Hi, I'd like you to take on a new machine for us: a wheeled humanoid robot for the kitting and machine-tending stations in our plants. Those stations were laid out for people, with totes, handles and hand tools, so it gets two seven-axis arms, five-finger hands and a camera head. Our own automation team will build and look after them, about 50 a year, one type for every line.

Each hand has to reach parts on the robot's centre line, 300 mm in front of the machine, anywhere from 300 to 1,700 mm above the floor. Going from the lowest to the highest working height should take no more than 6 seconds. At any reach, a hand must hold a 2.5 kg part level, with the weight over the palm, for as long as the job takes, and 4 kg for a few seconds. It also has to see the part when its own arms block the view from the head.

It drives between stations at 1.2 m/s or better, over concrete with joints in it and ramps of up to 4 degrees. It goes through 800 mm doors and parks in charging bays 900 mm deep, where it should charge without anyone plugging it in. Keep it under 170 kg for the mezzanine lift. It runs on 48 V, like the rest of our fleet, for three hours on a charge. People walk the same aisles, so from full speed it must stop by itself before it touches someone standing in its way. If it dies in an aisle, one person must be able to roll it clear, and one technician with hand tools must be able to swap the battery.

# The design

**How high can one pair of arms reach?**

I start with the arm, because its length sets everything behind it. I take 280 mm from shoulder to elbow, 290 to the wrist, 95 to the tool flange and 150 more to the front half of the palm, where a held part sits: 815 mm in all. The shoulder centres are 280 mm off the centre line and 262 mm behind the nose. A part on the centre line, 300 mm ahead of the nose, is therefore √(562² + 280²) = 628 mm away horizontally. That leaves √(815² − 628²) = 520 mm up or down. A fixed shoulder covers a band of 1,040 mm, and the brief asks for 1,400. The shoulders must move.

With 65 mm of reach held back, so that the elbow stays bent, the band shrinks to 820 mm and I need at least 580 mm of travel. I choose 700 between the buffers, which puts the shoulder axis between 660 and 1,360 mm.

Folding legs would also do it. Two 350 mm links give the travel, but torso, arms and parts come to about 40 kg, so a fully folded knee would hold 40 × 9.81 × 0.35 = 137 Nm. My largest arm joint is rated at 72. A vertical slide on a fixed mast needs only 390 N, and a brake holds it without power.

The mast is an extruded 6063 spine, 180 mm wide, with two size 20 rails and a 20 x 10 ball screw. The 2.4 Nm servo gives 2π × 2.4 / 0.01 = 1,500 N before losses, against a rating of 1,200. At 150 mm/s the screw turns at 900 rpm. With both arms stretched forward and 4 kg in each hand, the carriage sees about 180 Nm. Over blocks 140 mm apart that is some 650 N a block, and the rails are rated at 17.8 kN.

At the bottom of the travel the belly sinks 65 mm below the deck's top, through an opening. That could trap a hand, so a safety edge lines the opening and stops the lift. Its 17 mm of overtravel gives 17 / 150 = 0.11 s to stop. The deck's metal rim stays more than 25 mm from the belly.

**Fourteen joints in three sizes**

Full stretch is the worst case. With 4 kg the shoulder carries 4 × 9.81 × 0.815 = 32 Nm, plus about 27 from the arm itself: 59 against 72 rated. With 2.5 kg the elbow carries 13 + 12 = 25 against 35. The next size down would fail in each place, with 47 against 35 at the shoulder and 25 against 10 at the elbow.

All three sizes share one construction: a frameless motor, a strain wave gear, a spring-applied brake and a hollow centre. At about 70 % efficiency the large one gives 0.7 × 160 × 0.7 = 78 Nm. Its brake holds 0.9 × 160 = 144, above the 120 peak. The casings are turned, with all their seats bored in one chucking, because the rotor runs with 0.5 mm of air around it.

The wrist is the tight spot. 2.5 kg over the palm is 6.0 Nm, and the hand adds about 2.3: 8.3 against 10. With 4 kg it is 9.6 + 2.3 = 11.9, above the rating but well under the 25 peak, so only for a few seconds. If I put the two bend axes one behind the other, the 59 mm barrels push the load at least 59 mm further out. The first axis then sees over 10 Nm and the target is lost. So the axes cross at one point, and the drive for the first sits 80 mm back in the forearm. It works the wrist through a crank and two steel rods. Two rods make a pure couple. At 60° of bend each carries 10 / (2 × 0.020 × cos 60°) = 500 N, or 17 MPa on its 10 x 3 mm bush.

The arm links are investment cast in A356, 100 of each a year, since left and right are the same. They are hollow, with bores that meet at right angles, and from solid most of the block would become chips. The castings go out for T6, then the joint seats are bored from 1 mm of stock. The bend joints at shoulder, elbow and hand each sit between the prongs of a fork, with the drive on one side and a floating bearing on the other.

**Hands that fit what people use**

A hand has 15 moving joints. Four servos side by side already span 82 of the palm's 90 mm, so each finger has one worm servo, crossed links curl its outer segments, and a sixth servo swings the thumb. The worms keep their grip without power. The 28 finger segments per robot make 1,400 castings a year. Palms are nylon powder prints, because each is a nest of angled motor pockets. A depth camera on each wrist sees the part when the arms block the head. The flange follows ISO 9409-1-31.5-4-M5, so another gripper can go on.

**Keeping the driven wheels on the floor**

Two driven wheels with castors at both ends turn on the spot. In a rigid base, though, the driven wheels would hang 9 mm in the air at the foot of a 4° ramp. I put each driven wheel and its rear castor on a rocker with ±6° of swing, of which that ramp takes about 3. The driven wheels carry roughly 30 % of the weight. That gives 140 × 9.81 × 0.3 × 0.7 = 290 N of grip, where the ramp needs 96.

The rocker pivots are also the rear tipping line. The centre of mass lies about 175 mm ahead of them and 450 above, so the nose lifts at 9.81 × 175 / 450 = 3.8 m/s². The grip gives only about 290 / 140 = 2.1, so the tyres slip first.

The frame is laser-cut steel plate and sawn section, welded, with its 10 mm plate low down where the weight helps. The skirt and the mast's side covers are vacuum-formed ABS. The skirt has to be plastic, because three safety radars look through it. Torso and head covers are powder prints, which need no tools at 50 sets.

**Stopping for people**

From 1.5 m/s the base rolls 0.23 m before it reacts and 1.5² / (2 × 1.5) = 0.75 m while braking. Down a 4° ramp that braking needs 140 × 1.5 + 96 = 306 N, more than the 290 N of grip, so the controller holds the base to 1.2 m/s there, from which even half that braking stops it in 0.18 + 1.2² / (2 × 0.75) = 1.14 m. The fields reach 1.3 m, with radars ahead and a laser scanner at each rear corner. They reach a safety relay directly, not through the controller. The relay has the controller ramp all axes down; after 1.2 s it takes the torque off and the brakes close. If the wheels' ramp rested on the controller alone, a failure there would let the base roll 1.5 × 1.2 = 1.8 m before the torque goes off. So the relay also starts a braking ramp in the wheel drive itself. The drive monitors it safely: if a wheel runs faster than the ramp, the torque goes off and the brakes close at once.

**Power, cables and building order**

The 48 V, 20 Ah pack holds 960 Wh. At 6 % charge the controller stops the robot, and at 5 % the power board cuts off all but the brake release. The 48 Wh that are left can hold the wheel brakes open, at 0.4 A, for 48 / (48 × 0.4) = 2.5 hours. The lift can be freed too, but not the arms: their joint boards lift the brakes only on the controller's command, and it is off by then. To free someone held by an arm, a charged battery must go in first. That stays open: the joint boards need a brake release that works without the controller. The other 94 % give 300 W over three hours. Computer, sensors and fan take about 100, which leaves 200 for the motors and for holding their brakes open. Wheels, lift and torso together could draw 56 A from a 40 A pack, so the controller has to share it out.

An energy chain feeds the torso. Each arm has one 48 V and CAN line, which runs through the hollow joints with a plug at every board. At the two roll joints inside the arm it twists along a straight, free stretch of 130 and 105 mm.

The team welds the frame, hangs the wheel units, and bolts on the finished lift column with eight M10 screws. Deck, electronics and torso follow, then the arms from the shoulder out. Skirt and battery go on last, each held by two screws.

**Check against the brief**

- Reach from 300 to 1,700 mm: met, with about 255 to 1,765 and the elbow still bent.
- Height change in 6 s: met, 690 / 150 = 4.6 s plus starting and stopping, about 5 s.
- 2.5 kg held, 4 kg briefly: met by calculation with the weight over the palm. A part pinched at the fingertips overloads the wrist sooner; a larger drive would need a thicker wrist.
- Seeing the part: wrist cameras fitted, views to be tested.
- 1.2 m/s: met, 1.5.
- Ramps: met by calculation, 290 N of grip against 96, to be tested loaded.
- Floor joints: not shown. I need their width and step from the plants, to check the 65 mm rear castors against them before release.
- 800 mm doors: missed as the fields are set, though it fits. The base is 680 wide, and the hanging arms stay within about 700 with the hands turned in. But the door posts pass 60 mm from the base, closer than the 150 mm that the fields keep even at creep speed, so it stops there. For creeping straight through it needs fields that reach under 60 mm sideways, to be tested.
- 900 mm bay: met, 812 over the tail's safety edge.
- Charging unaided: met by calculation, in a bay at least 1 m wide. The brief gives no width, so the plants must confirm it. Its rear wall comes within 900 − 812 = 88 mm, so at creep speed the rear fields reach only 60 mm astern. With each wheel held to 50 mm/s backwards, a rear corner swings back at 50 + 350 × 100 / 480 = 123 mm/s at most, and stops within 0.123 × (0.15 + 0.1) = 0.03 m. A charger up to 200 mm wide stands in the gap between the two fields. Contacts fitted at the tail, docking to be tested.
- 170 kg: met on an estimate of 140, to be weighed.
- 48 V: met. Three hours: not shown. The brakes can take 48 × (14 × 0.08 + 0.4 + 0.3) = 87 W of the 200, which leaves the motors 113 on average. Their draw over a working cycle must be worked out, then tested.
- Stopping for people: 0.98 m against 1.3 by calculation, on a level floor with the arms folded in, to be tested. The same holds if the controller fails to brake, since the wheel drive then does so by itself. On ramps it rests on the controller's limit of 1.2 m/s. If that fails, half the braking from 1.5 m/s takes 0.23 + 1.5² / (2 × 0.75) = 1.73 m, so the wheel drive's safe speed monitor must hold the limit too.
- Rolling it clear: the held switch that lifts the wheel brakes needs the battery's charge, and has the last 5 % to itself, so it still works when the robot has run flat. The push is to be tested. Missed if the pack itself fails: a charged one must go in before the brakes lift. To mend that, the wheel motors need brakes that also open by hand.
- Battery swap: met. Two screws, three plugs, 5.5 kg.

Some weak spots remain. The fields guard the base, not the arms, whose contact force is only estimated from their encoders. The joint boards need a second, independent channel to limit speed and torque, and the lift drive one to limit how hard it presses a hand down, both set by measured contact forces; that may slow the arms. The two rear fields meet 240 mm behind the tail. A safety edge covers the gap, but its 20 mm of overtravel is meant for the docking speed of 50 mm/s, not for faster reversing. So the wheel drive's speed monitor holds each wheel to 50 mm/s backwards, and half a turn on the spot takes π × 0.24 / 0.05 = 15 s. With 5 kg in each hand stretched backwards, the tipping margin drops to about 90 mm. The nose then lifts at 9.81 × 90 / 450 = 2.0 m/s², before the tyres slip, and up a 4° ramp at 1.3, so the controller keeps acceleration to 1 m/s². That rests on the controller alone, so the relay must also hold the base to creep speed until the joint boards' second channel reports the arms folded in. The reducers' built-in sizes must be confirmed before the castings are tooled.

The model that follows has neither the second channels for arms and lift nor the fields for the doors. The channels, and the creep speed that waits for the arms' report, hold up its release; the fields must be in before delivery. It also lacks the arms' brake release without the controller, the wheel brakes that open by hand and the safe speed limit on ramps, all of them needed before release.

design.py (build123d, millimetres) builds the pieces and their assembly, and ends with product, the parts list, where each made piece names the folder of its shop programs. Its other words: bodies: what moves as one, the first standing still; joins: how the copies of a body hold; joints: a tree, each at 0 in the pose drawn; stops: copies that meet at the end of a range; loops: pins that close a linkage; couples: gears, screws, belts and cables; rolls: how it runs on the floor; order: each copy with the way it comes from, and how far; show: about six seconds of the product at work; along: threaded on before the wire is fixed; bends: pressed aside as the other moves; yearly: how many are made in a year; spec: the ratings, loads, sizes and flows of such a product; drives: what moves each axis; tools: tool points with their payload; harnesses: wires and cables with their ends, holds and runs, cut to length. Part 1 of 6:

FILE: design.py
"""Wheeled dual-arm humanoid: base, lift mast, torso, two seven-axis arms, five-finger hands and a camera head."""
import functools
import math
from collections import defaultdict
from types import SimpleNamespace as Sizes

from build123d import *


# ---- Pose
ARM_POSE = {"right": (52, 64, -62, -68, -29, -6, -2), "left": (-73, -62, 16, -57, -12, -6, -5)}  # from an arm stretched out sideways
HAND_CLOCK = -90  # the tool flange in its fork
CAMERA_CLOCK = {"right": -90, "left": 90}  # the camera on the hand's adapter
FINGER_CURL, HEAD_PAN, HEAD_TILT = 6, 21, -5
THUMB_POSE = {"right": (17, 10), "left": (10, 4)}  # swing out of the palm, curl

# ---- Base
BASE_HALF, NOSE_HALF, NOSE_Y, CHEEK_Y, TAIL_Y, BASE_R = 340, 88, -392, -148, 395, 120
SKIRT_Z, CROWN_Z, CROWN_TOP, CROWN_IN, SKIRT_END, TAIL_COVER_Z = 43, 188, 222, 50, 150, 172
FORMED_WALL, FORMED_PLAY, SPOT_FACE, PRINTED_WALL, SEAM = 3, 0.15, 0.4, 2.2, 0.3
BUMPER_Z, BUMPER_IN, LID_IN, LID_GAP, LID_HOLE_Z, SKIRT_DRAFT = 24, (8, 19), 62, 3, 233, 0.02
PAN_Z, PAN_TOP, FRAME_Z, FRAME_TOP = 44, 48, 128, 138
DECK_Z, DECK_TOP, WELL_HALF, WELL_FRONT, WELL_CORNER, WELL_BACK, MAST_CUT_HALF = 271, 277, 140, -214, (105, -150), 200, 151
WELL_EDGE = Sizes(width=20, height=30, end=-43, hang=16, ledge=3, ledge_out=36)
WELL_FOOT, WELL_SCREWS = DECK_Z - WELL_EDGE.hang, [(70, -243), (168, -130), (168, -55)]
LID_TOP = DECK_Z - FORMED_PLAY
TUBE_HALVES, TUBE_YS, TUBE_WALL, TUBE_R, STRUT_Y = (184, 105), (-98, 150), 3, 5, -352
# The pivots are the body's rear tipping line. They lie 175 behind its centre of mass, so the tyres slip before the nose can lift
WHEEL_D, WHEEL_W, TRACK, AXLE_Y = 160, 40, 480, 85
ROCKER_X, ROCKER_T, ROCKER_SWING, PIVOT_Y = 190, 20, 6, 205  # the foot or crest of a 5 degree ramp takes 4 degrees of the swing
ROCKER_BUFFER, WHEEL_NOTCH = Sizes(d=20, height=25, reach=70, squeeze=1), 77
BUFFER_LAND = FRAME_Z - WHEEL_D / 2 - ROCKER_BUFFER.height + ROCKER_BUFFER.squeeze
PIVOT = Sizes(d=25, flange=54, flange_t=5, pcd=39, bush=32, collar=3.5, block=58, half=22.5, drop=22, end_play=0.3)
PIVOT_BLOCK_X = ROCKER_X - PIVOT.collar - PIVOT.block
PIVOT_SCREWS = (19, 13)  # about the block's middle
FRONT_CASTOR, REAR_CASTOR = (86, -252), (ROCKER_X + ROCKER_T / 2, 300)
CASTOR_D, CASTOR_TRAIL, CASTOR_HOLES = 100, 30, (40, 30)
LOW_CASTOR = Sizes(d=65, width=28, trail=22, height=85, stem=12, thread=20)
DECK_POSTS = [(s * x, y) for s in (-1, 1) for x, y in ((235, -80), (204, 100), (112, 300))]
DECK_HOLES = [(s * x, y) for s in (-1, 1) for x, y in ((259, 10), (212, -60), (212, 80), (39, -260), (259, 68), (227, 143))]
SKIRT_POSTS = [(s * x, y) for s in (-1, 1) for x, y in ((100, -269), (205, -167))]  # the skirt's rim slides onto them
SKIRT_RIM, SKIRT_SCREW, SCANNER_HOLE, MOTOR_HOLE, BUMPER_HOLE = 92, (321, 167), (295, 100), (155, 5), (298, 85)
TAIL_POSTS = [(s * 238, y) for s in (-1, 1) for y in (180, 270)]
NOSE_LIDAR, MAST_LIDAR, LIDAR_FEET, LIDAR_HOLES = (0, -338, 194), (0, 58, 1197), 45, (18, 24)
CORNER_SCANNER, SCANNER_SIZE, CORNER_POST, POST_FOOT, POST_NECK_Z = (297, 296), (56, 55, 85), (311, 234), (44, 52), 162
JAMB_X, JAMB_WIDTH, JAMB_ARCH, TAIL_COVER_HOLE = 330, 22, 35, (316, 240, 204)
RADAR_SIZE, RADAR_Z, RADAR_SCREWS, RADAR_ALONG = (76, 24, 66), 87, (28, 0), 215  # the last: along each cheek, from the nose
TAIL_EDGE = Sizes(half=215, y=380, depth=40, rail=4)
FRAME_BACK, ANGLE_LEG, ANGLE_T, BATTERY_SIZE = 383, 20, 4, (170, 210, 73)
BATTERY_AT = (0, TUBE_YS[1] + 20 + BATTERY_SIZE[1] / 2, PAN_TOP + ANGLE_T)
CHARGE_SOCKET, BATTERY_DOOR_SCREW = (-25, 36), (95, FRAME_Z + 5)
BATTERY_HOLE, BAY_SIDE = (124, 352), 150  # the pack's leads hang beside its way out
EDGE_LEAD_HOLES = [(-x, y) for x, y in (BUMPER_HOLE, BATTERY_HOLE)]
DOCK_Z, DOCK_SCREWS = 157, (42, 0)

# ---- Mast and lift
STROKE, LEAD = 700, 10
FOOT_TOP, SPINE_TOP, CAP_TOP, MAST_TOP = 153, 1170, 1182, 1232
SPINE_HALF, CHANNEL_HALF, SPINE_FRONT, WEB_Y, SPINE_BACK = 90, 44, 45, 119, 125
SPINE_LIP, EAR_X, EAR_Y = SPINE_FRONT - 3, 52, 64  # the rails' datum shoulders; the ears of the bearing shelf
SPINE_PORTS = [(s * x, y) for s in (-1, 1) for x in (52, 82) for y in (60, 117)]
FOOT_BOLTS = [(s * 108, y) for s in (-1, 1) for y in (-10, 35, 80, 125)]
RAIL_X, RAIL_HALF, RAIL_Z, RAIL_LENGTH, RAIL_PITCH = 67, 10, 215, 950, 60
RAIL_HOLES = [RAIL_Z + 25 + RAIL_PITCH * i for i in range(16)]
BLOCK_ZS, BLOCK_HALF, BLOCK_HOLES, SCREW_Y = (970, 1110), 22, (16, 18), 62
MOTOR_PLATE_Z, BEARING_PLATE_Z, NUT_HOLDER_Z = (305, 320), (378, 400), (1120, 1150)
CARRIAGE_HALF, CARRIAGE_Y, CARRIAGE_Z, BUFFER_AT = 90, (3, 15), (930, 1150), (28, 30)
BRACKET_ZS, BRACKET_T, BRACKET_H = (970, 1110), 10, 40
COLUMN_Y, COLUMN_HALF, SLOT_X, SHEET = -28, 68, 110, 2
COLUMN_SCREW_ZS, HANGER_T = (FOOT_TOP - 7, 1139), 10
CABINET_HALF, CABINET_FRONT, CABINET_BACK, CABINET_TOP, CABINET_KNEE = 162, -40, 360, 987, 750
ARCH_HALF, ARCH_FRONT, ARCH_KNEE = 135, -26, 1142
PANEL_Y = SPINE_BACK + 6  # the face that carries the electronics
COVER_BLOCK_ZS, COVER_BLOCK_X = (420, 880), 100
FLARE_SCREWS, FLARE_SEAT = [(178, -10), (178, 130)], 7
SERVICE_FOOT = (99, CABINET_BACK + 11)
LOOP_X, LOOP_MOVING, LOOP_FIXED, ANCHOR_SCREWS = 118, (5, 1040), (105, 660), (0, 18)
SENSOR_ZS, DOG_Z, DOG_SCREWS = (330, 700, 1060), 1045, (0, 11)  # the dog meets the end sensors 5 mm before the buffers
# Bought electronics: place on the panel (x, z), and width, height, depth
UNITS = {"controller": ((0, 690), (170, 110, 60)), "wheel drive": ((-50, 340), (70, 80, 45)), "lift drive": ((50, 340), (70, 80, 45)),
         "relay": ((-75, 582), (76, 70, 90)), "contactor 1": ((-10, 580), (45, 60, 55)), "contactor 2": ((55, 580), (45, 60, 55)),
         "converter": ((0, 800), (120, 60, 35))}
UNIT_FLANGE, TIE_HEIGHT, PANEL_WINDOWS, AERIAL_AT = 4.5, 7, [(-114, 520), (119, 708)], (-72, 48)
SERVICE_TOP, DOOR_SCREW, MAIN_SWITCH_AT, RELEASE_AT, RESET_AT, SERVICE_SOCKET_AT = 395, (90, 386), (75, 347), (75, 308), (-75, 350), (-75, 308)
CABLE_HOLES = Sizes(frame=40, scanner=26, bumper=26, panel=36, neck=28)  # each takes a grommet
POWER_BOARD_Z, POWER_BOARD, POWER_HOLES = 465, (170, 110), (79, 49)

# ---- Torso and head
SHOULDER_X, SHOULDER_Y, SHOULDER_Z, TORSO_BACK = 280, -130, 1360, -48
TORSO_PLATE_Y, TIE_PLATE_Y, SHOULDER_PLATE_X, NECK_PLATE_Z = (-69, -54), (-192, -180), (135, 147), (1430, 1438)
# Rings of the skin: half width of the flat front, its y and z; the side corner's x, y and z; how full the corner is; the back's bevel in x and y
CHEST = [(55, -240, 1268, 130, -165, 1268, 0.9, 6, 20), (55, -257, 1341, 163, -205, 1289, 0.55, 11, 45),
         (55, -257, 1357, 175, -195, 1416, 0.55, 22, 51), (55, -238, 1422, 137, -183, 1453, 0.55, 25, 53)]
CHEST_BLENDS = [(0.06, 0.05), (0.05, 0.06)]
COLLAR = [(55, -237, 1423, 136, -183, 1454, 0.55, 25, 53), (45, -192, 1502, 84, -172, 1502, 0.55, 34, 70)]
BELLY = [(40, -176, 912, 116, -115, 912, 1, 6, 6), (45, -186, 924, 127, -120, 924, 1, 6, 6), (45, -211, 1065, 128, -140, 1065, 1, 6, 6), (50, -239, 1267, 128, -160, 1267, 1, 6, 6)]
BLUE_HALF, BLUE_Z, GRILLE_TOP, GRILLE_SCREW, GRILLE_SEAT = 109, (1056, 1259), 1074, (88, 934), -181
BELLY_SCREW_ZS, BACK_SCREWS, CHEST_BOSSES, COLLAR_BOSSES = (1010, 1185, 1240), (70, 35), (35, 0), (58, 0)
CHEST_BOARD_Z, CHEST_BOARD, CHEST_HOLES = 1165, (150, 130), (69, 59)
RIB_X, RIB_T, RIB_DEPTH, RIB_SCREW_ZS = 82, 10, 55, range(1000, 1361, 72)
NECK_Y, NECK_Z, NECK_D, TILT_UP = -152, 1477, 56, 43
HEAD_HALF, HEAD_DEPTH, HEAD_LEVELS = 98, 110, (22, 43, 76, 99)  # underside, band, band, top: above the tilt axis
HEAD_FLOOR, WINDOW, LENS_X, YOKE_X = 45, (112, 20), 68, (29, 38)
HEAD_RANGES = (80, 50)  # pan; tilt, until the head nears the collar
LIGHT_X, LIGHT_BOARD, LIGHT_HOLES = 80, (24, 56), (0, 23)

# ---- Arms
UPPER_ARM, FOREARM, WRIST = 280, 290, 95
ARM_RANGES = (170, 120, 170, 120, 170, 60, 90)  # each way; the controller also keeps the hand fork off the cheek when both wrist axes bend far
ARM_SPEEDS = (120, 120, 120, 120, 140, 180, 180)
PILOT, RING_GAP, PRESS, RACE_PRESS, RACE_PLAY, BOND, STOCK, BOARD_T = 2, 0.6, 0.02, 0.01, 0.02, 0.05, 1, 1.6
CASING_FLANGE, BEARING_W, CAP_T, CAP_LIP, CAP_PRESS, HUB_LENGTH = 3, 4, 4, 0.8, 0.08, 12
WAVE_GAP, DOG_W, DOG_H, RING_LIP, SEMS_WASHER = 1, 4, 2.8, 0.5, 0.8  # the rotor's spring, its drive slots, the encoder rings' stops
BARREL_GAP, PRONG_STOCK, IDLER_FLOAT, DOWEL_ANGLE = 1.2, 0.7, 0.6, 30
DOWEL_GRIP = 6  # the forks' dowels stand out so far under the covers, for a collet puller
IDLER_D, IDLER_PCD, IDLER_FLANGE, BALL_D, BALL_HEIGHT, BARB = 17, 24, 2, 4.8, 4, 0.5
BOARD_SCREW_ANGLE, PHASE_ANGLE, BRAKE_ANGLE = 45, 180, 142
BRAKE_SCREW_ANGLE, BRAKE_FOOT, PILLAR_SPIGOT = 105, 4.5, (3.6, 2)  # the brake's own two screws clamp it metal to metal
GEAR_FRONT, ROLLER_W, CUP_END, SEAL_W = 2.4, 5, 0.8, 3  # inside the reducer: crossed rollers, the cup's open end, the lip seal
# What sits behind the motor; sizes 17 and 20 share it
BIG_END = Sizes(name="52", journal=20, race=27, nose=19, seal=(18, 24), brake_screw=2.5, bundle=4.2, shaft_bore=16, tube=15, tube_bore=13, brake=10, hold=0.9, carrier=4.4, board=52, screws=45, leads=21.5, grams=95, plug="Micro-Fit 1x4", amps=12,
                pegs=[(-18.05, -2.35), (-18.05, 2.35), (-0.65, 13.05), (-0.65, 17.75)])
SMALL_END = Sizes(name="41", journal=15, race=21, nose=14, seal=(14, 20), brake_screw=2, bundle=3.6, shaft_bore=12, tube=11, tube_bore=9, brake=7, hold=0.25, carrier=3.4, board=41, screws=34, leads=16.5, grams=45, plug="JST PH 6", amps=4, pegs=[])
# The three joint sizes: gear, casing, motor, and the barrel that takes them. gear_set is the catalogue size of the short-cup component set
# (85 x 17, 70 x 14, 50 x 11), and rated its limit for mean torque; gear is its length with the slim output bearing
LARGE = Sizes(name="20", end=BIG_END, gear_set=25, ratio=160, rated=72, peak=120, amps=5, flange=85, flange_t=6, gear=25, gear_d=68, body=65, pcd=77, bolt=(4, 16), output=54, output_pcd=42, output_bolt=5,
              stator=60, stack=14, winding=20, air=43, rotor_bore=33, leads=23, torque=0.7, half=41, barrel=96, cap=88, band=10, gear_grams=(210, 165, 305), motor_grams=245)
MEDIUM = Sizes(name="17", end=BIG_END, gear_set=20, ratio=120, rated=35, peak=60, amps=2.5, flange=70, flange_t=5, gear=20, gear_d=56, body=54, pcd=63, bolt=(3, 16), output=44, output_pcd=33, output_bolt=4,
               stator=50, stack=14, winding=21, air=35, rotor_bore=26, leads=21.4, torque=0.42, half=39, barrel=84, cap=76, band=8, gear_grams=(140, 105, 125), motor_grams=165)
SMALL = Sizes(name="14", end=SMALL_END, gear_set=14, ratio=100, rated=10, peak=25, amps=1.2, flange=54, flange_t=4, gear=17, gear_d=42, body=42, pcd=48, bolt=(2.5, 12), output=33, output_pcd=25, output_bolt=3,
              stator=38, stack=8, winding=13, air=25, rotor_bore=17, leads=15.4, torque=0.14, half=31, barrel=59, cap=54, band=7, gear_grams=(80, 60, 40), motor_grams=65)
for size in (LARGE, MEDIUM, SMALL):  # levels behind the output face
    size.pitch_d = round(2.54 * size.gear_set, 1)
    size.seat = size.gear + CASING_FLANGE
    size.motor_z = -size.gear - BEARING_W - 0.5 - size.winding / 2
    size.floor_z = size.motor_z - size.winding / 2 - 0.5
    size.back_z = size.floor_z - BEARING_W
    size.brake_z = size.back_z - size.end.brake
    size.board_z = size.brake_z - size.end.carrier
# Links that carry a roll joint in their tube and a bend joint in their barrel
SHOULDER = Sizes(joint=LARGE, length=133, d=96, neck=76, knee=64, wedge=32)
UPPER = Sizes(joint=MEDIUM, length=150, d=78, neck=62, knee=58, wedge=30)
# Forks. Rows of the skin: z, half width, half width across the prongs, fullness
UPPER_FORK = Sizes(joint=LARGE, length=UPPER_ARM - UPPER.length, disc=100, crown=62, edge=10, face=49, clear=49, wedge=27, bore=71, window=(54, 62), bolt=16, guide=59,
                   rows=[(0, 47, 57, 5), (25, 44, 58, 4.5), (50, 40, 57, 3.4), (70, 39, 52, 2.7), (92, 39, 43, 2.2), (112, 39, 39, 2), (130, 39, 39, 2)])
ELBOW_FORK = Sizes(joint=MEDIUM, length=118, disc=88, crown=59, edge=9, face=46, clear=43, wedge=29, bore=59, window=(48, 56), bolt=14, guide=48,
                   rows=[(0, 41, 54, 5), (22, 39, 55, 4.5), (45, 36, 54, 3.4), (62, 34, 49, 2.7), (82, 33, 39, 2.2), (102, 33, 33, 2), (118, 33, 33, 2)])
HAND_FORK = Sizes(joint=SMALL, length=88, disc=54, crown=46, edge=8.5, face=37, clear=56.5, wedge=0, bore=56, window=(59, 65), bolt=12,
                  rows=[(0, 24, 43, 5), (25, 25, 44, 4.5), (48, 28, 44, 3.4), (64, 31, 42, 2.5), (72, 31.5, 36, 2.1), (79, 31.5, 31.5, 2), (88, 31.5, 31.5, 2)])
FOREARM_LENGTH = FOREARM - ELBOW_FORK.length
# Forearm skin, from the wrist centre: z, half width, back, cheek side, fullness
FOREARM_ROWS = [(RING_GAP - FOREARM_LENGTH, 33, -33, 33, 2), (-155, 34, -34, 36, 2.1), (-130, 36, -36, 44, 2.7), (-105, 38, -38, 47, 3.5), (-80, 38, -39, 47, 4.2), (-58, 38, -38, 47, 4.5), (-51, 36, -35, 47, 4.5)]
CHEEK_START, CHEEK_FACES, CHEEK_CROWN, HATCH_Y, HATCH_START = -124, (34, 44), 51.5, -22, -132
CHEEK_SCREWS = {4: (15, -115), 3: (32.6, -59)}  # a pair of each size
CHEEK_DOWEL = (24, -111)  # a pair, reamed with each piece's bearing seat: crank and trunnion lie 80 apart within 0.02, and the rods have 0.04 of play
# Two rods, one each side, turn the wrist with a pure couple: 500 N in each at rated torque and 60 degrees, 1,250 N at peak
ROD_LENGTH, CRANK, CRANK_Y, ROD_Y, ROD_T, ROD_PIN, ROD_BUSH = 80, 20, (24, 30), 30.3, 3, 8, 10
TRUNNION, WRIST_RACE, WRIST_BEARING_W, KEEPER_D, KEEPER_PCD, CHEEK_COVER_SCREW = 20, 36, 8, 51, 42, (14, -62)
TOOL_PCD, TOOL_PILOT = 31.5, 20  # ISO 9409-1-31.5-4-M5

# ---- Hands: z along the fingers, y toward the back of the hand
ADAPTER_D, ADAPTER_BORE, ADAPTER_LENGTH, ADAPTER_SCREW_Z = 56, 46, 45, 39
PALM_ROWS = [(ADAPTER_LENGTH, 27, -27, 27, 2), (58, 29, -30, 24, 2.4), (76, 39, -36, 22, 3.6), (100, 42, -32, 20, 3.6), (135, 44, -19, 16, 4), (160, 45, -13, 13, 5), (176, 44, -11, 11, 6)]
HAND_BACK_Y, HAND_BACK_Z, HAND_SCREWS = 7, 62, [(s * x, z) for s in (-1, 1) for x, z in ((22, 72), (35, 122))]
KNUCKLES = [(33, 185, 6), (11, 186, 2), (-11, 186, -2), (-33, 185, -7)]  # x, z, splay: index to little finger
PHALANGES, FINGER_HALF, FINGER_R = (42, 29, 24), 8, 7.5
LINK_PINS = [((5.2, 58), (5, -52)), ((4.4, 52), (4.8, -60))]  # radius and angle of each crossed link's two pins
LINK_T, LINK_GAP, PIN_PLAY, PAD = 1.5, 0.2, 0.03, (8, 8, 1)
THUMB_AT, THUMB_LEAN, THUMB_LENGTH = (21, -23, 84), 32, 66
THUMB_HUB, THUMB_LUG = 12, (37, 43)  # the steel square in the thumb's foot; its second bearing, above that foot
HAND_BOARD_AT, HAND_BOARD, HAND_HOLES = (0, -4, 102), (58, 44), (25, 0)
CAMERA, CAMERA_Y, CAMERA_Z = (90, 25, 25), 36, 8

# ---- Boards: the middle of each socket, and the nets on its pins
BUS, SERVO_BUS = ["+48V", "GND", "CANH", "CANL"], ["GND", "+12V_N", "DATA"]
WRIST_BUS = ["+48V", "+48V", "GND", *BUS[1:]]  # two contacts share each pole
DATA_LINK = ["CANH", "CANL", "CANH_L", "CANL_L"]  # one bus for the right arm and the chest, one for the left arm
POWER_SOCKETS = {"J1": (-70, -4), "J2": (-15, 0), "J3": (50, -43), "J4": (-30, -43), "J5": (2, 24), "J6": (-52, 24), "J7": (-24, 24), "J8": (64, 24), "J9": (44, 24), "J10": (24, 24), "J11": (-55, -40)}
PEG_HOLE, LEAD_HOLE, LEAD_PITCH = 3, 3.75, 12  # for the pegs of a Micro-Fit header, and for the contactors' leads
CHEST_SOCKETS = {"J1": (44, -52), "J2": (6, -52), "J3": (-48, 52), "J4": (48, 52), "J5": (-17, 52), "J6": (12, 52), "J7": (23, -52)}
HAND_SOCKETS = {"J1": (0, -14), "J2": (-23, 18), "J3": (-9, 18), "J4": (9, 18), "J5": (23, 18), "J6": (-16, -4), "J7": (16, -4)}
LIGHT_SOCKET, PHASES = (-7, 12), ["U", "V", "W"]

X, Y, Z, HERE = Vector(1, 0, 0), Vector(0, 1, 0), Vector(0, 0, 1), Location()
ADD, CUT, KEEP = Mode.ADD, Mode.SUBTRACT, Mode.INTERSECT
ALU, ALU_SHEET, CAST_ALU, STEEL = "aluminium 6061-T6", "aluminium 5052-H32", "aluminium A356", "mild steel S235"  # castings go out to a heat treater for T6 before they are machined
SILVER, GREY, DARK, BLACK, GUNMETAL = "#b4b8bc paint", "#828385 paint", "#55575a paint", "#1c1c1e paint", "#3c3c3e paint"

# ---- Sockets of the bought units: the middle of the mouth, the way out, the plug
PLUGS = {"RJ45": (14, 13.5, 13), "SMA": (8.4, 8.4, 4), "XT30": (10.7, 5.6, 6), "XT60": (16, 8.6, 8), "XT90": (21.5, 10.4, 10), "Mini-Fit 2x4": (18.5, 10, 9), "Micro-Fit 2x2": (7.4, 7.4, 6),
         "JST EH 3": (10, 4.2, 4.5), "pluggable 5.08 2": (10.6, 15.4, 8), "pluggable 5.08 4": (20.8, 15.4, 8), "ferrule": (8, 8, 8), "M8 5": (10.5, 10.5, 5),
         **{f"JST XH {n}": (2.7 + 2.5 * n, 6, 5) for n in (2, 3, 4, 5)}, **{f"pluggable 3.81 {n}": (1.2 + 3.81 * n, 11.4, 6) for n in (2, 4, 5, 6, 8)}}  # width, height, depth
PORTS = {
    "Controller": {"supply": ((26, 60, -35), Y, "pluggable 5.08 2"), "torso": ((62, 60, -35), Y, "Micro-Fit 2x2"), "bus": ((0, 60, -35), Y, "JST XH 3"), "left scanner": ((60, 60, 30), Y, "RJ45"),
                   "right scanner": ((-60, 60, 35), Y, "RJ45"), "nose lidar": ((-60, 60, 12), Y, "RJ45"), "mast lidar": ((-60, 60, -15), Y, "RJ45"), "service": ((-36, 60, 35), Y, "RJ45"),
                   "battery": ((36, 60, 40), Y, "JST XH 3"), "safety": ((-17, 60, -42), Y, "JST XH 3"), "release": ((44, 60, -44), Y, "JST XH 2"),
                   **{f"limit {i + 1}": ((-66 + 16 * i, 60, -42), Y, "JST XH 3") for i in range(3)},
                   **{f"{name} camera": ((42 + 14 * i, 60, -12), Y, "SMA") for i, name in enumerate(("right", "head", "left"))}},
    "Wheel drive": {"supply": ((0, 45, 25), Y, "XT60"), "bus": ((18, 45, -10), Y, "JST XH 3"), "torque off": ((22, 45, 28), Y, "JST XH 5"), "release": ((18, 45, -28), Y, "JST XH 2"),
                    "right motor": ((-15, 24, -40), -Z, "Mini-Fit 2x4"), "left motor": ((15, 24, -40), -Z, "Mini-Fit 2x4")},
    "Lift drive": {"supply": ((0, 45, 25), Y, "XT30"), "bus": ((-22, 45, 8), Y, "JST XH 3"), "bus out": ((-22, 45, -10), Y, "JST XH 3"), "torque off": ((-22, 45, 28), Y, "JST XH 3"),
                   "release": ((18, 45, -10), Y, "JST XH 2"), "motor": ((15, 24, -40), -Z, "Mini-Fit 2x4")},
    "Safety relay": {"radars": ((-26, 90, 26), Y, "pluggable 3.81 5"), "button": ((-2, 90, 26), Y, "pluggable 3.81 4"), "controller": ((25, 90, 26), Y, "JST XH 3"),
                     "edges": ((-6, 90, 9), Y, "pluggable 3.81 6"), "reset": ((21, 90, 9), Y, "pluggable 3.81 2"),
                     "right field": ((-26, 90, -9), Y, "pluggable 3.81 5"), "coils": ((18, 90, -9), Y, "pluggable 3.81 8"),
                     "left field": ((-26, 90, -26), Y, "pluggable 3.81 5"), "supply": ((-6, 90, -26), Y, "pluggable 3.81 2"), "drives": ((19, 90, -26), Y, "pluggable 3.81 8")},
    "Safety radar": {name: ((x, -16, RADAR_SIZE[2] / 2), Z, "M8 5") for name, x in (("in", 20), ("out", -20))},
    "Release switch": {"contacts": ((0, -30, 0), -Y, "JST XH 4")},
    "Contactor": {"in": ((-12, 55, -15), Y, "ferrule"), "out": ((12, 55, -15), Y, "ferrule"), "coil": ((0, 55, 18), Y, "pluggable 3.81 4")},
    "Converter": {"supply": ((40, 35, -10), Y, "pluggable 5.08 4")},
    "Battery": {name: ((BATTERY_SIZE[0] / 2, y, 32), X, plug) for name, y, plug in (("supply", 87, "XT90"), ("charge", 71, "XT60"), ("BMS", 57, "JST XH 3"))},
    "Main switch": {"in": ((0, -40, -5), -Y, "ferrule"), "out": ((0, -40, 5), -Y, "ferrule")},
    "Stop button": {"contacts": ((0, 0, -22), -Z, "JST XH 4")},
    "Reset button": {"contacts": ((0, -30, 0), -Y, "JST XH 2")},
    "Service socket": {"link": ((0, -30, 0), -Y, "RJ45")},
    "Pan servo": {"in": ((0, 37, -5), Y, "JST EH 3"), "out": ((0, 37, 9), Y, "JST EH 3")},
    "Tilt servo": {"in": ((-12, 32, 0), -X, "JST EH 3")},
}


# ======== Features ========
PIECES, MAKERS, WORK, IN_HAND = {}, {}, defaultdict(list), []


def listed(name, entry):
    """Enters a piece in the parts list, and keeps its machined features for the programs."""
    def enter(build):
        @functools.cache
        def make():
            IN_HAND.append(name)
            shape = build()
            IN_HAND.pop()
            taps = [f for f in WORK[name] if f.kind == "tap"]
            if taps and "bought" in entry:
                entry["threads"] = [{"male": False, "d": f.d, "pitch": PITCH[f.d], "from": f.at, "to": f.at + f.way * f.depth} for f in taps]
            return shape
        make.name, PIECES[name], MAKERS[name] = name, entry, make
        return make
    return enter


def made(name, material, finish, **more):
    return listed(name, {"folder": name.lower().replace(" ", "_"), "material": material, "finish": finish, **more})


def bought(name, sold_as, finish, grams, material="steel", **more):
    return listed(name, {"bought": sold_as, "material": material, "finish": finish, "grams": grams, **more})


def note(kind, **sizes):
    if IN_HAND:
        WORK[IN_HAND[-1]].append(Sizes(kind=kind, **sizes))


def spot(axis, u, v, level):
    """A point on a plane across an axis: (y, z) across x, (x, z) across y, (x, y) across z."""
    return Vector({"x": (level, u, v), "y": (u, level, v), "z": (u, v, level)}[axis])


def on(axis, level, points):
    return [spot(axis, u, v, level) for u, v in points]


def polar(r, angle):
    return r * math.cos(math.radians(angle)), r * math.sin(math.radians(angle))


def circle(d, count, start=0, about=(0, 0)):
    return [(about[0] + u, about[1] + v) for u, v in (polar(d / 2, start + 360 * i / count) for i in range(count))]


def grid(halves, about=(0, 0)):
    return sorted({(about[0] + i * halves[0], about[1] + j * halves[1]) for i in (-1, 1) for j in (-1, 1)})


def both(half):
    """A symmetric outline from its right half."""
    return [*half, *((-p[0], *p[1:]) for p in reversed(half))]


def rect(u0, u1, v0, v1, r=0):
    return [(u0, v0, r), (u1, v0, r), (u1, v1, r), (u0, v1, r)]


def sketch(axis, level, corners):
    """A face through corners (u, v) or (u, v, radius)."""
    points, runs = [spot(axis, c[0], c[1], level) for c in corners], []
    for i, (p, c) in enumerate(zip(points, corners)):
        a, b = (points[i - 1] - p).normalized(), (points[(i + 1) % len(points)] - p).normalized()
        r, half = c[2] if len(c) > 2 else 0, math.radians(a.get_angle(b)) / 2
        runs.append([p + a * (r / math.tan(half)), p + (a + b).normalized() * (r / math.sin(half) - r), p + b * (r / math.tan(half))] if r else [p])
    edges = []
    for run, following in zip(runs, runs[1:] + runs[:1]):
        if len(run) == 3:
            edges.append(Edge.make_three_point_arc(*run))
        if (following[0] - run[-1]).length > 1e-6:
            edges.append(Edge.make_line(run[-1], following[0]))
    return Face(Wire(edges))


def slab(axis, start, end, corners, mode=ADD):
    return extrude(sketch(axis, start, corners), abs(end - start), dir=spot(axis, 0, 0, math.copysign(1, end - start)), mode=mode)


def block(x0, x1, y0, y1, z0, z1, r=0, mode=ADD):
    return slab("z", z0, z1, rect(x0, x1, y0, y1, r), mode)


def rounds(axis, start, end, d, points=((0, 0),), mode=ADD):
    add([Solid.make_cylinder(d / 2, abs(end - start), Plane(p, z_dir=spot(axis, 0, 0, 1))) for p in on(axis, min(start, end), points)], mode=mode)


def tapered(axis, sections, mode=ADD):
    return loft([sketch(axis, level, corners) for level, corners in sections], ruled=True, mode=mode)


def turned(profile):
    """A revolve about z through (diameter, z) or (diameter, z, chamfer)."""
    points, corners = [Vector(p[0] / 2, p[1]) for p in profile], []
    for i, p in enumerate(points):
        cut = profile[i][2] if len(profile[i]) > 2 else 0
        corners += [p + (q - p).normalized() * cut for q in (points[i - 1], points[(i + 1) % len(points)])] if cut else [p]
    note("turn", profile=[(2 * p.X, p.Y) for p in corners])
    revolve(sketch("y", 0, [(p.X, p.Y) for p in corners]), Axis.Z)


def ring(bore, d, z0, z1, edge=0):
    turned([(bore, z0), (d, z0, edge), (d, z1, edge), (bore, z1)])


PITCH = {2: 0.4, 2.5: 0.45, 3: 0.5, 4: 0.7, 5: 0.8, 6: 1, 8: 1.25, 10: 1.5, 12: 1.75, 16: 1}  # M16 is the fine one
CLEAR = {2: 2.4, 2.5: 2.9, 3: 3.4, 4: 4.5, 5: 5.5, 6: 6.6, 8: 9, 10: 11}
PILOT_HOLE = {2.2: 1.7, 2.9: 2.3, 4.2: 3.4}
SINK = 2.24  # head of ISO 10642, in diameters


def holes(kind, points, way, d, depth, blind=False, sink=0):
    """Holes that are drilled, reamed, tapped or bored from points, along way."""
    tools = []
    for p in points:
        mouth = Plane(Vector(p), z_dir=way)
        note(kind, at=Vector(p), way=way, d=d, depth=depth, blind=blind, sink=sink)
        profile = [(0, 0), (sink / 2, 0), (d / 2, (sink - d) / 2)] if sink else [(0, 0), (d / 2, 0)]
        profile.append((d / 2, depth))
        if kind == "tap" and blind:
            profile += [((d - PITCH[d]) / 2, depth), ((d - PITCH[d]) / 2, depth + 3 * PITCH[d])]
        tools.append(mouth * Solid.revolve(sketch("y", 0, [*profile, (0, profile[-1][1])]), 360, Axis.Z))
    add(tools, mode=CUT)


drill, ream, tap, seat = (functools.partial(holes, kind) for kind in ("drill", "ream", "tap", "seat"))


def countersink(points, way, size, depth):
    drill(points, way, CLEAR[size], depth, sink=round(SINK * size + 0.05, 1))


def milled(kind, axis, top, floor, corners):
    """A land, pocket or slot, cut from top down to floor."""
    note(kind, face=sketch(axis, floor, corners), way=spot(axis, 0, 0, floor - top).normalized(), depth=abs(top - floor))
    slab(axis, floor, top, corners, CUT)


def socket_plane(at, out):
    return Plane(at, x_dir=Z if out.X else X, z_dir=out)


def sockets():
    """Sinks the sockets of the unit in hand."""
    for at, out, plug in PORTS[IN_HAND[-1]].values():
        w, h, depth = PLUGS[plug]
        room, contacts = (Solid.make_box(a, b, c, Plane((-a / 2, -b / 2, -depth))) for a, b, c in ((w, h, depth), (w - 4, 0.8, depth - 1)))
        add(socket_plane(at, out) * (room - contacts), mode=CUT)


def eased(rows, count=14):
    """Rows at even steps, on curves that pass through the given ones and never overshoot them."""
    rates = [[(v - u) / (b[0] - a[0]) for u, v in zip(a, b)] for a, b in zip(rows, rows[1:])]
    slopes = [rates[0], *([2 * p * q / (p + q) if p * q > 0 else 0 for p, q in zip(a, b)] for a, b in zip(rates, rates[1:])), rates[-1]]
    for i in range(count):
        z = rows[0][0] + (rows[-1][0] - rows[0][0]) * i / (count - 1)
        k = max(j for j in range(len(rows) - 1) if rows[j][0] <= z + 1e-9)
        h = rows[k + 1][0] - rows[k][0]
        t = (z - rows[k][0]) / h
        yield [(1 + 2 * t) * (1 - t) ** 2 * a + t * (1 - t) ** 2 * h * p + t * t * (3 - 2 * t) * b + t * t * (t - 1) * h * q for a, b, p, q in zip(rows[k], rows[k + 1], slopes[k], slopes[k + 1])]


def flowing(rows):
    """A smooth body along z through rows (z, half width, y0, y1, fullness); fullness 2 is an ellipse, 6 nearly square."""
    sections, count = [], 24
    for z, half, y0, y1, n in eased(rows):
        rays = [polar(1, 45 + 360 * i / count) for i in range(count)]
        reach = [(abs(c) ** n + abs(s) ** n) ** (-1 / n) for c, s in rays]
        points = [Vector(half * c * r, (y0 + y1) / 2 + (y1 - y0) / 2 * s * r, z) for (c, s), r in zip(rays, reach)]
        sections.append(Wire([Edge.make_spline(points, periodic=True, parameters=list(range(count + 1)))]))
    return Solid.make_loft(sections)


def faceted(facets, inset=0):
    """The convex body behind facets (point, outward normal), each moved in by inset."""
    body = Solid.make_box(4000, 4000, 4000, Plane((-2000, -2000, -2000)))
    for point, normal in facets:
        body = body.split(Plane(point, z_dir=normal).offset(-inset), Keep.BOTTOM)
    return body


def paired(facets):
    return [*facets, *(((-p[0], *p[1:]), (-n[0], *n[1:])) for p, n in facets if n[0])]


# ======== Standard parts. Every screw in a metal thread goes in with medium thread locker ========
SCREW_NAMES = {"ISO4762": "Cap screw", "ISO7380": "Button screw", "ISO10642": "Countersunk screw", "TAPPING": "Tapping screw"}
CAP, BUTTON, SUNK, TAPPING = SCREW_NAMES
CAP_HEADS = {2: 3.8, 2.5: 4.5, 3: 5.5, 4: 7, 5: 8.5, 6: 10, 8: 13, 10: 16}
KEYS = {2: 1.5, 2.5: 2, 3: 2.5, 4: 3, 5: 4, 6: 5, 8: 6, 10: 8}


@functools.cache
def screw(kind, d, length):
    size = f"{d}x{length}" if kind == TAPPING else f"M{d}x{length}"

    @listed(f"{SCREW_NAMES[kind]} {size}", {"bought": f"{kind} {size}"})
    def make_screw():
        head = {CAP: [(d, 0), (CAP_HEADS.get(d), 0), (CAP_HEADS.get(d), d)], BUTTON: [(d, 0), (1.9 * d, 0), (1.75 * d, 0.22 * d), (0.9 * d, 0.55 * d)],
                SUNK: [(d, (1 - SINK) * d / 2), (SINK * d, 0)], TAPPING: [(d, 0), (1.9 * d, 0), (1.9 * d, 0.48 * d), (1.25 * d, 0.83 * d)]}[kind]
        top, key = head[-1][1], KEYS[d] if kind == CAP else 0.62 * d
        with BuildPart() as part:
            turned([(0, -length), (d, -length, 0.4 * d * (kind == TAPPING)), *head, (0, top)])
            slab("z", top - 0.45 * d, top, circle(key / math.cos(math.pi / 6), 6), CUT)
        return part.part
    return make_screw


def sleeve(bore, d, z0, z1, edge=0):
    with BuildPart() as part:
        ring(bore, d, z0, z1, edge)
    return part.part


def bearing_ring(seat_d, race_d, width):
    with BuildPart() as part:
        turned([(seat_d, 0), (race_d, 0), (race_d, 0.35 * width), (race_d + 1, width / 2), (race_d, 0.65 * width), (race_d, width), (seat_d, width)])
    return part.part


@functools.cache
def bearing(kind, bore, d, width):
    """Outer and inner ring."""
    sold_as, wall, grams = f"{kind} {bore} x {d} x {width}, sealed", (d - bore) * 0.4, round((d * d - bore * bore) * width * 0.0022, 1)
    return (bought(f"Bearing {bore}x{d}x{width} outer ring", sold_as, "bright steel", grams)(lambda: bearing_ring(d, bore + wall + 0.1, width)),
            bought(f"Bearing {bore}x{d}x{width} inner ring", sold_as, "bright steel", grams)(lambda: bearing_ring(bore, bore + wall, width)))


@functools.cache
def washer(size):
    bore, d, thick = {3: (3.2, 7, 0.5), 5: (5.3, 10, 1)}[size]
    return listed(f"Washer M{size}", {"bought": f"ISO7089 M{size}"})(lambda: sleeve(bore, d, 0, thick))


@functools.cache
def grommet(hole, thick):
    @bought(f"Grommet {hole}x{thick}", f"rubber grommet for a {hole} hole in {thick} plate", "black rubber", round(hole * (thick + 7) * 0.009, 1), "rubber EPDM")
    def make_grommet():
        with BuildPart() as part:
            turned([(hole - 5, -2, 0.8), (hole + 4, -2, 0.8), (hole + 4, 0), (hole, 0), (hole, thick), (hole + 4, thick), (hole + 4, thick + 2, 0.8), (hole - 5, thick + 2, 0.8)])
        return part.part
    return make_grommet


def bare_board(size, mounts, hole):
    with BuildPart() as part:
        block(-size[0] / 2, size[0] / 2, -size[1] / 2, size[1] / 2, 0, BOARD_T)
        rounds("z", 0, BOARD_T, hole, grid(mounts), CUT)
    return part.part


@bought("Board spacer", "spacer sleeve 3.2 x 6 x 6", "white plastic", 0.2, "PA6")
def make_board_spacer():
    return sleeve(3.2, 6, 0, 6)


# ======== Base ========
def base_plan(inset=0, nose=None):
    """The base's outline, moved in by inset; nose cuts it off short."""
    slope = math.atan2(CHEEK_Y - NOSE_Y, BASE_HALF - NOSE_HALF)
    front, r = (NOSE_HALF - inset * math.tan(slope / 2), NOSE_Y + inset), BASE_R - inset
    if nose:
        front = (front[0] + (nose - front[1]) / math.tan(slope), nose)
    return both([(*front, r), (BASE_HALF - inset, CHEEK_Y + inset * math.tan(math.pi / 4 - slope / 2), r), (BASE_HALF - inset, TAIL_Y - inset, r)])


def rounded_rims(body, r):
    """Rounds every level edge above the foot."""
    return body.fillet(r, [e for e in body.edges() if abs((e @ 0).Z - (e @ 1).Z) < 0.01 and (e @ 0).Z > body.bounding_box().min.Z + 1])


def base_form(bottom, wall=0):
    """Skirt and tail cover are cut from this form: a drafted wall and a sloping crown."""
    body = tapered("z", [*((z, base_plan(wall + (z - SKIRT_Z) * SKIRT_DRAFT)) for z in (bottom, CROWN_Z - wall / 2)), (CROWN_TOP - wall, base_plan(CROWN_IN + wall / 3))], Mode.PRIVATE)
    return rounded_rims(body, 10 - wall)


def lid_form(bottom, wall=0):
    plan = lambda inset: base_plan(LID_IN + inset, NOSE_LIDAR[1] + 38 + inset)
    return rounded_rims(tapered("z", [(z, plan(wall + (z - CROWN_TOP) * 0.09)) for z in (bottom, LID_TOP - wall)], Mode.PRIVATE), 10 - wall)


def routed(floor, mouth, corners, axis="z"):
    note("window", face=sketch(axis, mouth, corners), way=spot(axis, 0, 0, floor - mouth).normalized(), depth=abs(mouth - floor))
    slab(axis, floor, mouth, corners, CUT)


@made("Skirt", "ABS", SILVER)
def make_skirt():
    with BuildPart() as part:
        add(base_form(SKIRT_Z))
        add(base_form(SKIRT_Z - 1, FORMED_WALL), mode=CUT)
        split(bisect_by=Plane((0, SKIRT_END, 0), z_dir=-Y))
        routed(CROWN_TOP - FORMED_WALL, CROWN_TOP, [(x, min(y, SKIRT_END + 40), r) for x, y, r in base_plan(SKIRT_RIM)])  # it slides off forward, past posts and mast
        routed(CROWN_Z + 4, CROWN_TOP, both([(36, NOSE_LIDAR[1] - 35, 10), (56, NOSE_LIDAR[1] + 5, 10), (56, NOSE_LIDAR[1] + 70, 10)]))
    return part.part


@made("Skirt block", "PA12", "black plastic")
def make_skirt_block():
    x, z = SKIRT_SCREW
    wall = lambda up: BASE_HALF - FORMED_WALL - (z + up - SKIRT_Z) * SKIRT_DRAFT - x - FORMED_PLAY
    with BuildPart() as part:
        slab("y", -20, 20, [(-6, -6, 4), (wall(-30), -30), (wall(10), 10), (-6, 6, 4)])
        rounds("y", -20, 20, PILOT_HOLE[4.2], mode=CUT)
    return part.part


@made("Tail cover", "ABS", BLACK)
def make_tail_cover():
    with BuildPart() as part:
        add(base_form(TAIL_COVER_Z))
        add(base_form(TAIL_COVER_Z - 1, FORMED_WALL), mode=CUT)
        split(bisect_by=Plane((0, SKIRT_END + 1, 0), z_dir=Y))
        routed(CROWN_TOP - FORMED_WALL, CROWN_TOP, rect(-170, 170, SKIRT_END - 30, 330, 20))
        drill(on("z", CROWN_TOP, TAIL_POSTS), -Z, 14, SPOT_FACE, blind=True)
        drill(on("z", CROWN_TOP, TAIL_POSTS), -Z, CLEAR[5], FORMED_WALL)
        for x, y, z in both([TAIL_COVER_HOLE]):  # one in the slope over each recess
            drill([(x, y, z)], -Vector(math.copysign(CROWN_TOP - CROWN_Z, x), 0, CROWN_IN).normalized(), 6, 2 * FORMED_WALL)
    return part.part


@made("Base lid", "ABS", GUNMETAL)
def make_base_lid():
    with BuildPart() as part:
        add(lid_form(CROWN_TOP + LID_GAP))
        add(lid_form(CROWN_TOP - 1, FORMED_WALL), mode=CUT)
        routed(LID_TOP - FORMED_WALL, LID_TOP, well(WELL_EDGE.ledge_out + 2, WELL_BACK + 10, 20))
        drill(on("z", LID_TOP, DECK_POSTS), -Z, 23.5, FORMED_WALL)
        a, b = (Vector(x, y, LID_HOLE_Z) for x, y, _ in base_plan(LID_IN, NOSE_LIDAR[1] + 38)[:2])
        inward = Z.cross(b - a).normalized()
        for s in (-1, 1):  # two holes low in each cheek
            drill([Vector(s * p.X, p.Y, p.Z) for p in (a + (b - a) * t for t in (0.15, 0.85))], Vector(s * inward.X, inward.Y), 6, 2 * FORMED_WALL)
    return part.part


def well(grow=0, back=WELL_EDGE.end, r=0):
    """The opening into which the belly sinks, moved out by grow."""
    x, y = WELL_CORNER
    slope = math.atan2(y - WELL_FRONT, WELL_HALF - x)
    return both([(x + grow * math.tan(slope / 2), WELL_FRONT - grow, 40 + grow), (WELL_HALF + grow, y - grow * math.tan(math.pi / 4 - slope / 2), 40 + grow), (WELL_HALF + grow, back, r)])


@made("Deck", ALU, "#2c2c2e paint")
def make_deck():
    with BuildPart() as part:
        slab("z", DECK_Z, DECK_TOP, base_plan())
        slab("z", DECK_Z, DECK_TOP, both([*well(WELL_EDGE.width + 0.5, WELL_EDGE.end + 2, 2)[:3], (MAST_CUT_HALF, WELL_EDGE.end + 2, 2), (MAST_CUT_HALF, WELL_BACK, 15)]), CUT)
        countersink(on("z", DECK_TOP, DECK_POSTS), -Z, 5, DECK_TOP - DECK_Z)
        tap(on("z", DECK_TOP, DECK_HOLES + both(WELL_SCREWS)), -Z, 6, DECK_TOP - DECK_Z)
        tap(on("z", DECK_TOP, both(FLARE_SCREWS) + both([SERVICE_FOOT])), -Z, 4, DECK_TOP - DECK_Z)
    return part.part


@bought("Well edge", "safety edge 20 x 30, switches after 3 mm, 17 mm overtravel, with 8k2 end resistor and lead", "black rubber", 190, "rubber EPDM")
def make_well_edge():  # faces the sinking belly, 8 above the deck, and keeps the deck's rim over 25 from it (ISO 13854); the lift stops in 7.5
    with BuildPart() as part:
        slab("z", WELL_FOOT, WELL_FOOT + WELL_EDGE.height, well(WELL_EDGE.width))
        slab("z", WELL_FOOT, WELL_FOOT + WELL_EDGE.height, well(back=0), CUT)
        fillet([edge for edge in part.edges().group_by(Axis.Z)[-1] if edge.center().Y < WELL_EDGE.end - 1], 7)
    return part.part


@made("Well ledge", STEEL, BLACK)
def make_well_ledge():  # hangs under the deck, and backs the well edge
    z = WELL_FOOT - WELL_EDGE.ledge
    with BuildPart() as part:
        slab("z", z, WELL_FOOT, well(WELL_EDGE.ledge_out, r=3))
        slab("z", z, WELL_FOOT, well(3, 0), CUT)
        rounds("z", z, WELL_FOOT, CLEAR[6], both(WELL_SCREWS), CUT)
    return part.part


@bought("Ledge spacer", "spacer sleeve 6.4 x 10 x 16", "zinc steel", 6)
def make_ledge_spacer():
    return sleeve(6.4, 10, 0, WELL_EDGE.hang)


@bought("Bumper strip", "safety edge 20 x 11, cut to length, with 8k2 end resistor and lead", "black rubber", 280, "rubber EPDM")
def make_bumper_strip():  # feels a toe that gets under the skirt; all that stands higher is left to the radars and scanners
    with BuildPart() as part:
        slab("z", BUMPER_Z, PAN_Z, base_plan(BUMPER_IN[0]))
        for x in (-170, -60, 60, 170):  # the seams of its corner pieces
            block(x - 1, x + 1, NOSE_Y, CHEEK_Y, BUMPER_Z, PAN_Z, mode=CUT)
        block(-BASE_HALF, BASE_HALF, -1, 1, BUMPER_Z, PAN_Z, mode=CUT)
        slab("z", BUMPER_Z, PAN_Z, base_plan(BUMPER_IN[0] + 1))
        slab("z", BUMPER_Z, PAN_Z, base_plan(BUMPER_IN[1]), CUT)
        split(bisect_by=Plane((0, SKIRT_END, 0), z_dir=-Y))
    return part.part


@bought("Tail edge", "safety edge 20 x 40, switches after 3 mm, 20 mm overtravel, with 8k2 end resistor and lead", "black rubber", 170, "rubber EPDM")
def make_tail_edge():  # stands 24 behind the docking contacts; at the docking speed of 50 mm/s the base stops in 5
    y0, y1 = TAIL_EDGE.y, TAIL_EDGE.y + TAIL_EDGE.depth
    with BuildPart() as part:
        slab("x", -TAIL_EDGE.half, TAIL_EDGE.half, [(y0, BUMPER_Z), (y1, BUMPER_Z, 8), (y1, PAN_Z, 8), (y0, PAN_Z)])
    return part.part


@made("Tail rail", STEEL, BLACK)
def make_tail_rail():  # backs the tail edge
    y0, y1 = TAIL_EDGE.y - TAIL_EDGE.rail, TAIL_EDGE.y
    with BuildPart() as part:
        slab("y", y0, y1, rect(-TAIL_EDGE.half, TAIL_EDGE.half, BUMPER_Z, PAN_Z, 2))
        rounds("y", y0, y1, 9, [(-BATTERY_HOLE[0], BUMPER_Z + 9)], CUT)
    return part.part

@made("Floor pan", STEEL, BLACK)
def make_floor_pan():
    (x, y), inner, outer, behind = FRONT_CASTOR, ROCKER_X - 6, ROCKER_X + ROCKER_T + 8, PIVOT_Y + 26
    with BuildPart() as part:
        slab("z", PAN_Z, PAN_TOP, base_plan(6))
        block(-x - 84, x + 84, y - 84, y + 84, PAN_Z, PAN_TOP, 84, CUT)
        slab("z", PAN_Z, PAN_TOP, both([(inner, AXLE_Y - 42, 6), (inner, 0, 6), (272, 0, 6), (272, 110, 6), (263, 130, 6), (263, AXLE_Y + 91, 6), (outer, AXLE_Y + 91, 6), (outer, REAR_CASTOR[1]),
                                        (inner, REAR_CASTOR[1]), (inner, behind, 6), (110, behind, 6), (110, AXLE_Y + 37, 6)]), CUT)  # each rocker goes in from below, complete
        rounds("z", PAN_Z, PAN_TOP, 124, both([REAR_CASTOR]), CUT)
        rounds("z", PAN_Z, PAN_TOP, CABLE_HOLES.bumper, EDGE_LEAD_HOLES, CUT)
        rounds("z", PAN_Z, PAN_TOP, CLEAR[8], both([CORNER_POST]), CUT)
        rounds("z", PAN_Z, PAN_TOP, CLEAR[4], both(grid((0, 17), CORNER_SCANNER)), CUT)
    return part.part


PIVOT_BOLTS = grid(PIVOT_SCREWS, (PIVOT_BLOCK_X + PIVOT.block / 2, PIVOT_Y))


@made("Frame plate", STEEL, BLACK)
def make_frame_plate():
    thick = FRAME_TOP - FRAME_Z
    with BuildPart() as part:
        slab("z", FRAME_Z, FRAME_TOP, both([(70, -360, 20), (255, -185, 20), (255, AXLE_Y - WHEEL_NOTCH), (215, AXLE_Y - WHEEL_NOTCH, 6), (215, AXLE_Y + WHEEL_NOTCH, 6),
                                             (255, AXLE_Y + WHEEL_NOTCH), (255, 328, 20), (200, FRAME_BACK, 20)]))
        rounds("z", FRAME_Z, FRAME_TOP, CABLE_HOLES.frame, both([MOTOR_HOLE, BATTERY_HOLE]), CUT)
        block(-120, 120, -150, -50, FRAME_Z, FRAME_TOP, 15, CUT)
        tap(on("z", FRAME_TOP, FOOT_BOLTS), -Z, 10, thick)
        tap(on("z", FRAME_TOP, both(grid(CASTOR_HOLES, FRONT_CASTOR))), -Z, 8, thick)
        drill(on("z", FRAME_TOP, both(PIVOT_BOLTS)), -Z, CLEAR[8], thick)
        tap(on("y", FRAME_BACK, both([BATTERY_DOOR_SCREW])), -Y, 4, 10, blind=True)
    return part.part


def cross_tube(half):  # 80 x 40 x 3
    with BuildPart() as part:
        slab("x", -half, half, rect(-20, 20, PAN_TOP, FRAME_Z, TUBE_R))
        slab("x", -half, half, rect(TUBE_WALL - 20, 20 - TUBE_WALL, PAN_TOP + TUBE_WALL, FRAME_Z - TUBE_WALL, TUBE_R - TUBE_WALL), CUT)
    return part.part


@made("Cross tube", STEEL, BLACK)
def make_cross_tube():
    return cross_tube(TUBE_HALVES[0])


@made("Rear cross tube", STEEL, BLACK)
def make_rear_cross_tube():
    return cross_tube(TUBE_HALVES[1])


@made("Nose strut", STEEL, BLACK)
def make_nose_strut():  # carries the pan round the front castors, and a radar
    with BuildPart() as part:
        slab("y", STRUT_Y, STRUT_Y + 4, rect(-40, 40, PAN_TOP, FRAME_Z, 2))
        tap(on("y", STRUT_Y, grid(RADAR_SCREWS, (0, RADAR_Z))), Y, 4, 4)
    return part.part


def post(d, top, thread):
    with BuildPart() as part:
        ring(0, d, 0, top - FRAME_TOP)
        tap([(0, 0, top - FRAME_TOP)], -Z, thread, 14, blind=True)
    return part.part


@made("Deck post", STEEL, BLACK)
def make_deck_post():
    return post(20, DECK_Z, 5)


@made("Cover post", STEEL, BLACK)
def make_cover_post():
    return post(14, CROWN_TOP - FORMED_WALL, 5)


@made("Lidar post", STEEL, BLACK)
def make_lidar_post():
    return post(14, NOSE_LIDAR[2] - 3, 4)


def folded(axis, start, end, line, thick=SHEET):
    """Sheet bent along a middle line, with an inner radius of one thickness."""
    note("fold", axis=axis, start=start, end=end, line=line, thick=thick)
    points = [Vector(*p) for p in line]
    ways = [(b - a).normalized() for a, b in zip(points, points[1:])]
    sides = {1: [], -1: []}
    for p, a, b in zip(points, ways[:1] + ways, ways + ways[-1:]):
        mitre, turn = Z.cross(a + b) / (1 + a.dot(b)) * thick / 2, a.cross(b).Z
        for s, corners in sides.items():
            corners.append((p.X + s * mitre.X, p.Y + s * mitre.Y, 0 if abs(turn) < 1e-9 else thick if turn * s > 0 else 2 * thick))
    slab(axis, start, end, sides[1] + sides[-1][::-1])


@made("Tail panel", STEEL, BLACK)
def make_tail_panel():
    with BuildPart() as part:
        folded("z", PAN_TOP, TAIL_COVER_Z + 8, both([(331, SKIRT_END - SHEET / 2), (266, SKIRT_END - SHEET / 2), (266, 330), (212, FRAME_BACK + SHEET / 2)]))
        rounds("y", SKIRT_END - SHEET, SKIRT_END, CLEAR[5], both([SKIRT_SCREW]), CUT)
        rounds("y", SKIRT_END - SHEET, SKIRT_END, CABLE_HOLES.scanner, both([SCANNER_HOLE]), CUT)
        slab("y", FRAME_BACK, FRAME_BACK + SHEET, rect(-BATTERY_SIZE[0] / 2 - 1, BAY_SIDE, BATTERY_AT[2] - 0.5, FRAME_Z - 1, 1), CUT)  # the battery's bay
        rounds("y", FRAME_BACK, FRAME_BACK + SHEET, CLEAR[6], both([BATTERY_DOOR_SCREW]), CUT)
        rounds("y", FRAME_BACK, FRAME_BACK + SHEET, CLEAR[4], grid(DOCK_SCREWS, (0, DOCK_Z)), CUT)
        rounds("y", FRAME_BACK, FRAME_BACK + SHEET, 20, [(0, DOCK_Z)], CUT)
    return part.part


@made("Battery rail", STEEL, BLACK)
def make_battery_rail():
    half = BATTERY_SIZE[1] / 2 - 5
    with BuildPart() as part:
        slab("y", -half, half, [(0, 0), (ANGLE_LEG, 0), (ANGLE_LEG, ANGLE_T), (ANGLE_T, ANGLE_T), (ANGLE_T, ANGLE_LEG), (0, ANGLE_LEG)])
    return part.part


@made("Battery door", STEEL, BLACK)
def make_battery_door():
    with BuildPart() as part:
        slab("y", 0, SHEET, rect(-105, BAY_SIDE + 10, PAN_TOP + 0.5, FRAME_TOP + 5, 4))
        rounds("y", 0, SHEET, CLEAR[4], both([BATTERY_DOOR_SCREW]), CUT)
        rounds("y", 0, SHEET, 26, [(CHARGE_SOCKET[0], BATTERY_AT[2] + CHARGE_SOCKET[1])], CUT)
    return part.part


@bought("Door pad", "self-adhesive rubber bumper 20 x 6", "black rubber", 2, "rubber EPDM")
def make_door_pad():  # squeezed by 1 against the battery
    return sleeve(0, 20, 0, 6, 0.5)


@made("Corner post", ALU, "bright aluminium")
def make_corner_post():
    neck, top = (z - PAN_TOP - POST_FOOT[1] for z in (POST_NECK_Z, CROWN_Z))
    with BuildPart() as part:
        turned([(0, 0), (26, 0, 1), (26, neck, 2), (10, neck), (10, top, 1), (0, top)])
        tap([(0, 0, 0)], Z, 8, 16, blind=True)
    return part.part


@made("Post foot", "PA12", "black plastic")
def make_post_foot():
    d, height = POST_FOOT
    with BuildPart() as part:
        turned([(CLEAR[8], 0), (24, 0), (24, height - 5), (d - 6, height - 5), (d - 6, 0), (d, 0), (d, height, 2), (CLEAR[8], height)])
    return part.part


@made("Recess jamb", STEEL, BLACK)
def make_recess_jamb():
    y, top = SKIRT_END + JAMB_WIDTH, TAIL_COVER_Z + 8
    with BuildPart() as part:
        slab("x", -SHEET / 2, SHEET / 2, [(SKIRT_END, PAN_TOP), (y, PAN_TOP), (y, TAIL_COVER_Z, JAMB_ARCH), (y + JAMB_ARCH + 5, TAIL_COVER_Z), (y + JAMB_ARCH + 5, top), (SKIRT_END, top)])
    return part.part


def stop_height(reach, r):
    """How high a corner of radius r stands over the pivot, if it meets the frame plate at the end of the swing."""
    swing = math.radians(ROCKER_SWING)
    return r + (FRAME_Z - WHEEL_D / 2 - r - (reach - r) * math.sin(swing)) / math.cos(swing)


@made("Rocker", ALU, "aluminium")
def make_rocker():  # about its pivot
    axle, castor, half, land = AXLE_Y - PIVOT_Y, REAR_CASTOR[1] - PIVOT_Y, ROCKER_T / 2, LOW_CASTOR.height - WHEEL_D / 2
    nose, tail, notch = axle - 38, castor + 18, ROCKER_BUFFER.reach + ROCKER_BUFFER.d / 2 + 4
    high, low = stop_height(-nose, 8), stop_height(tail, 8)
    with BuildPart() as part:
        slab("x", -half, half, [(nose, -37, 8), (axle + 40, -37, 20), (28, -27, 20), (32, land, 6), (tail, land, 3), (tail, low, 8), (notch, low, 3),
                                (notch, BUFFER_LAND, 3), (-notch, BUFFER_LAND, 3), (-notch, high, 3), (nose, high, 8)])
        tap(on("z", BUFFER_LAND, grid((0, ROCKER_BUFFER.reach))), -Z, 6, 11, blind=True)
        seat([(half, axle, 0)], -X, 50, ROCKER_T)
        seat([(half, 0, 0)], -X, PIVOT.d, ROCKER_T)
        drill(on("x", half, circle(70, 4, 45, (axle, 0))), -X, CLEAR[5], ROCKER_T)
        tap(on("x", half, circle(PIVOT.pcd, 4, 45)), -X, 6, ROCKER_T)
        tap([(0, castor, land)], Z, LOW_CASTOR.stem, low - land)
    return part.part
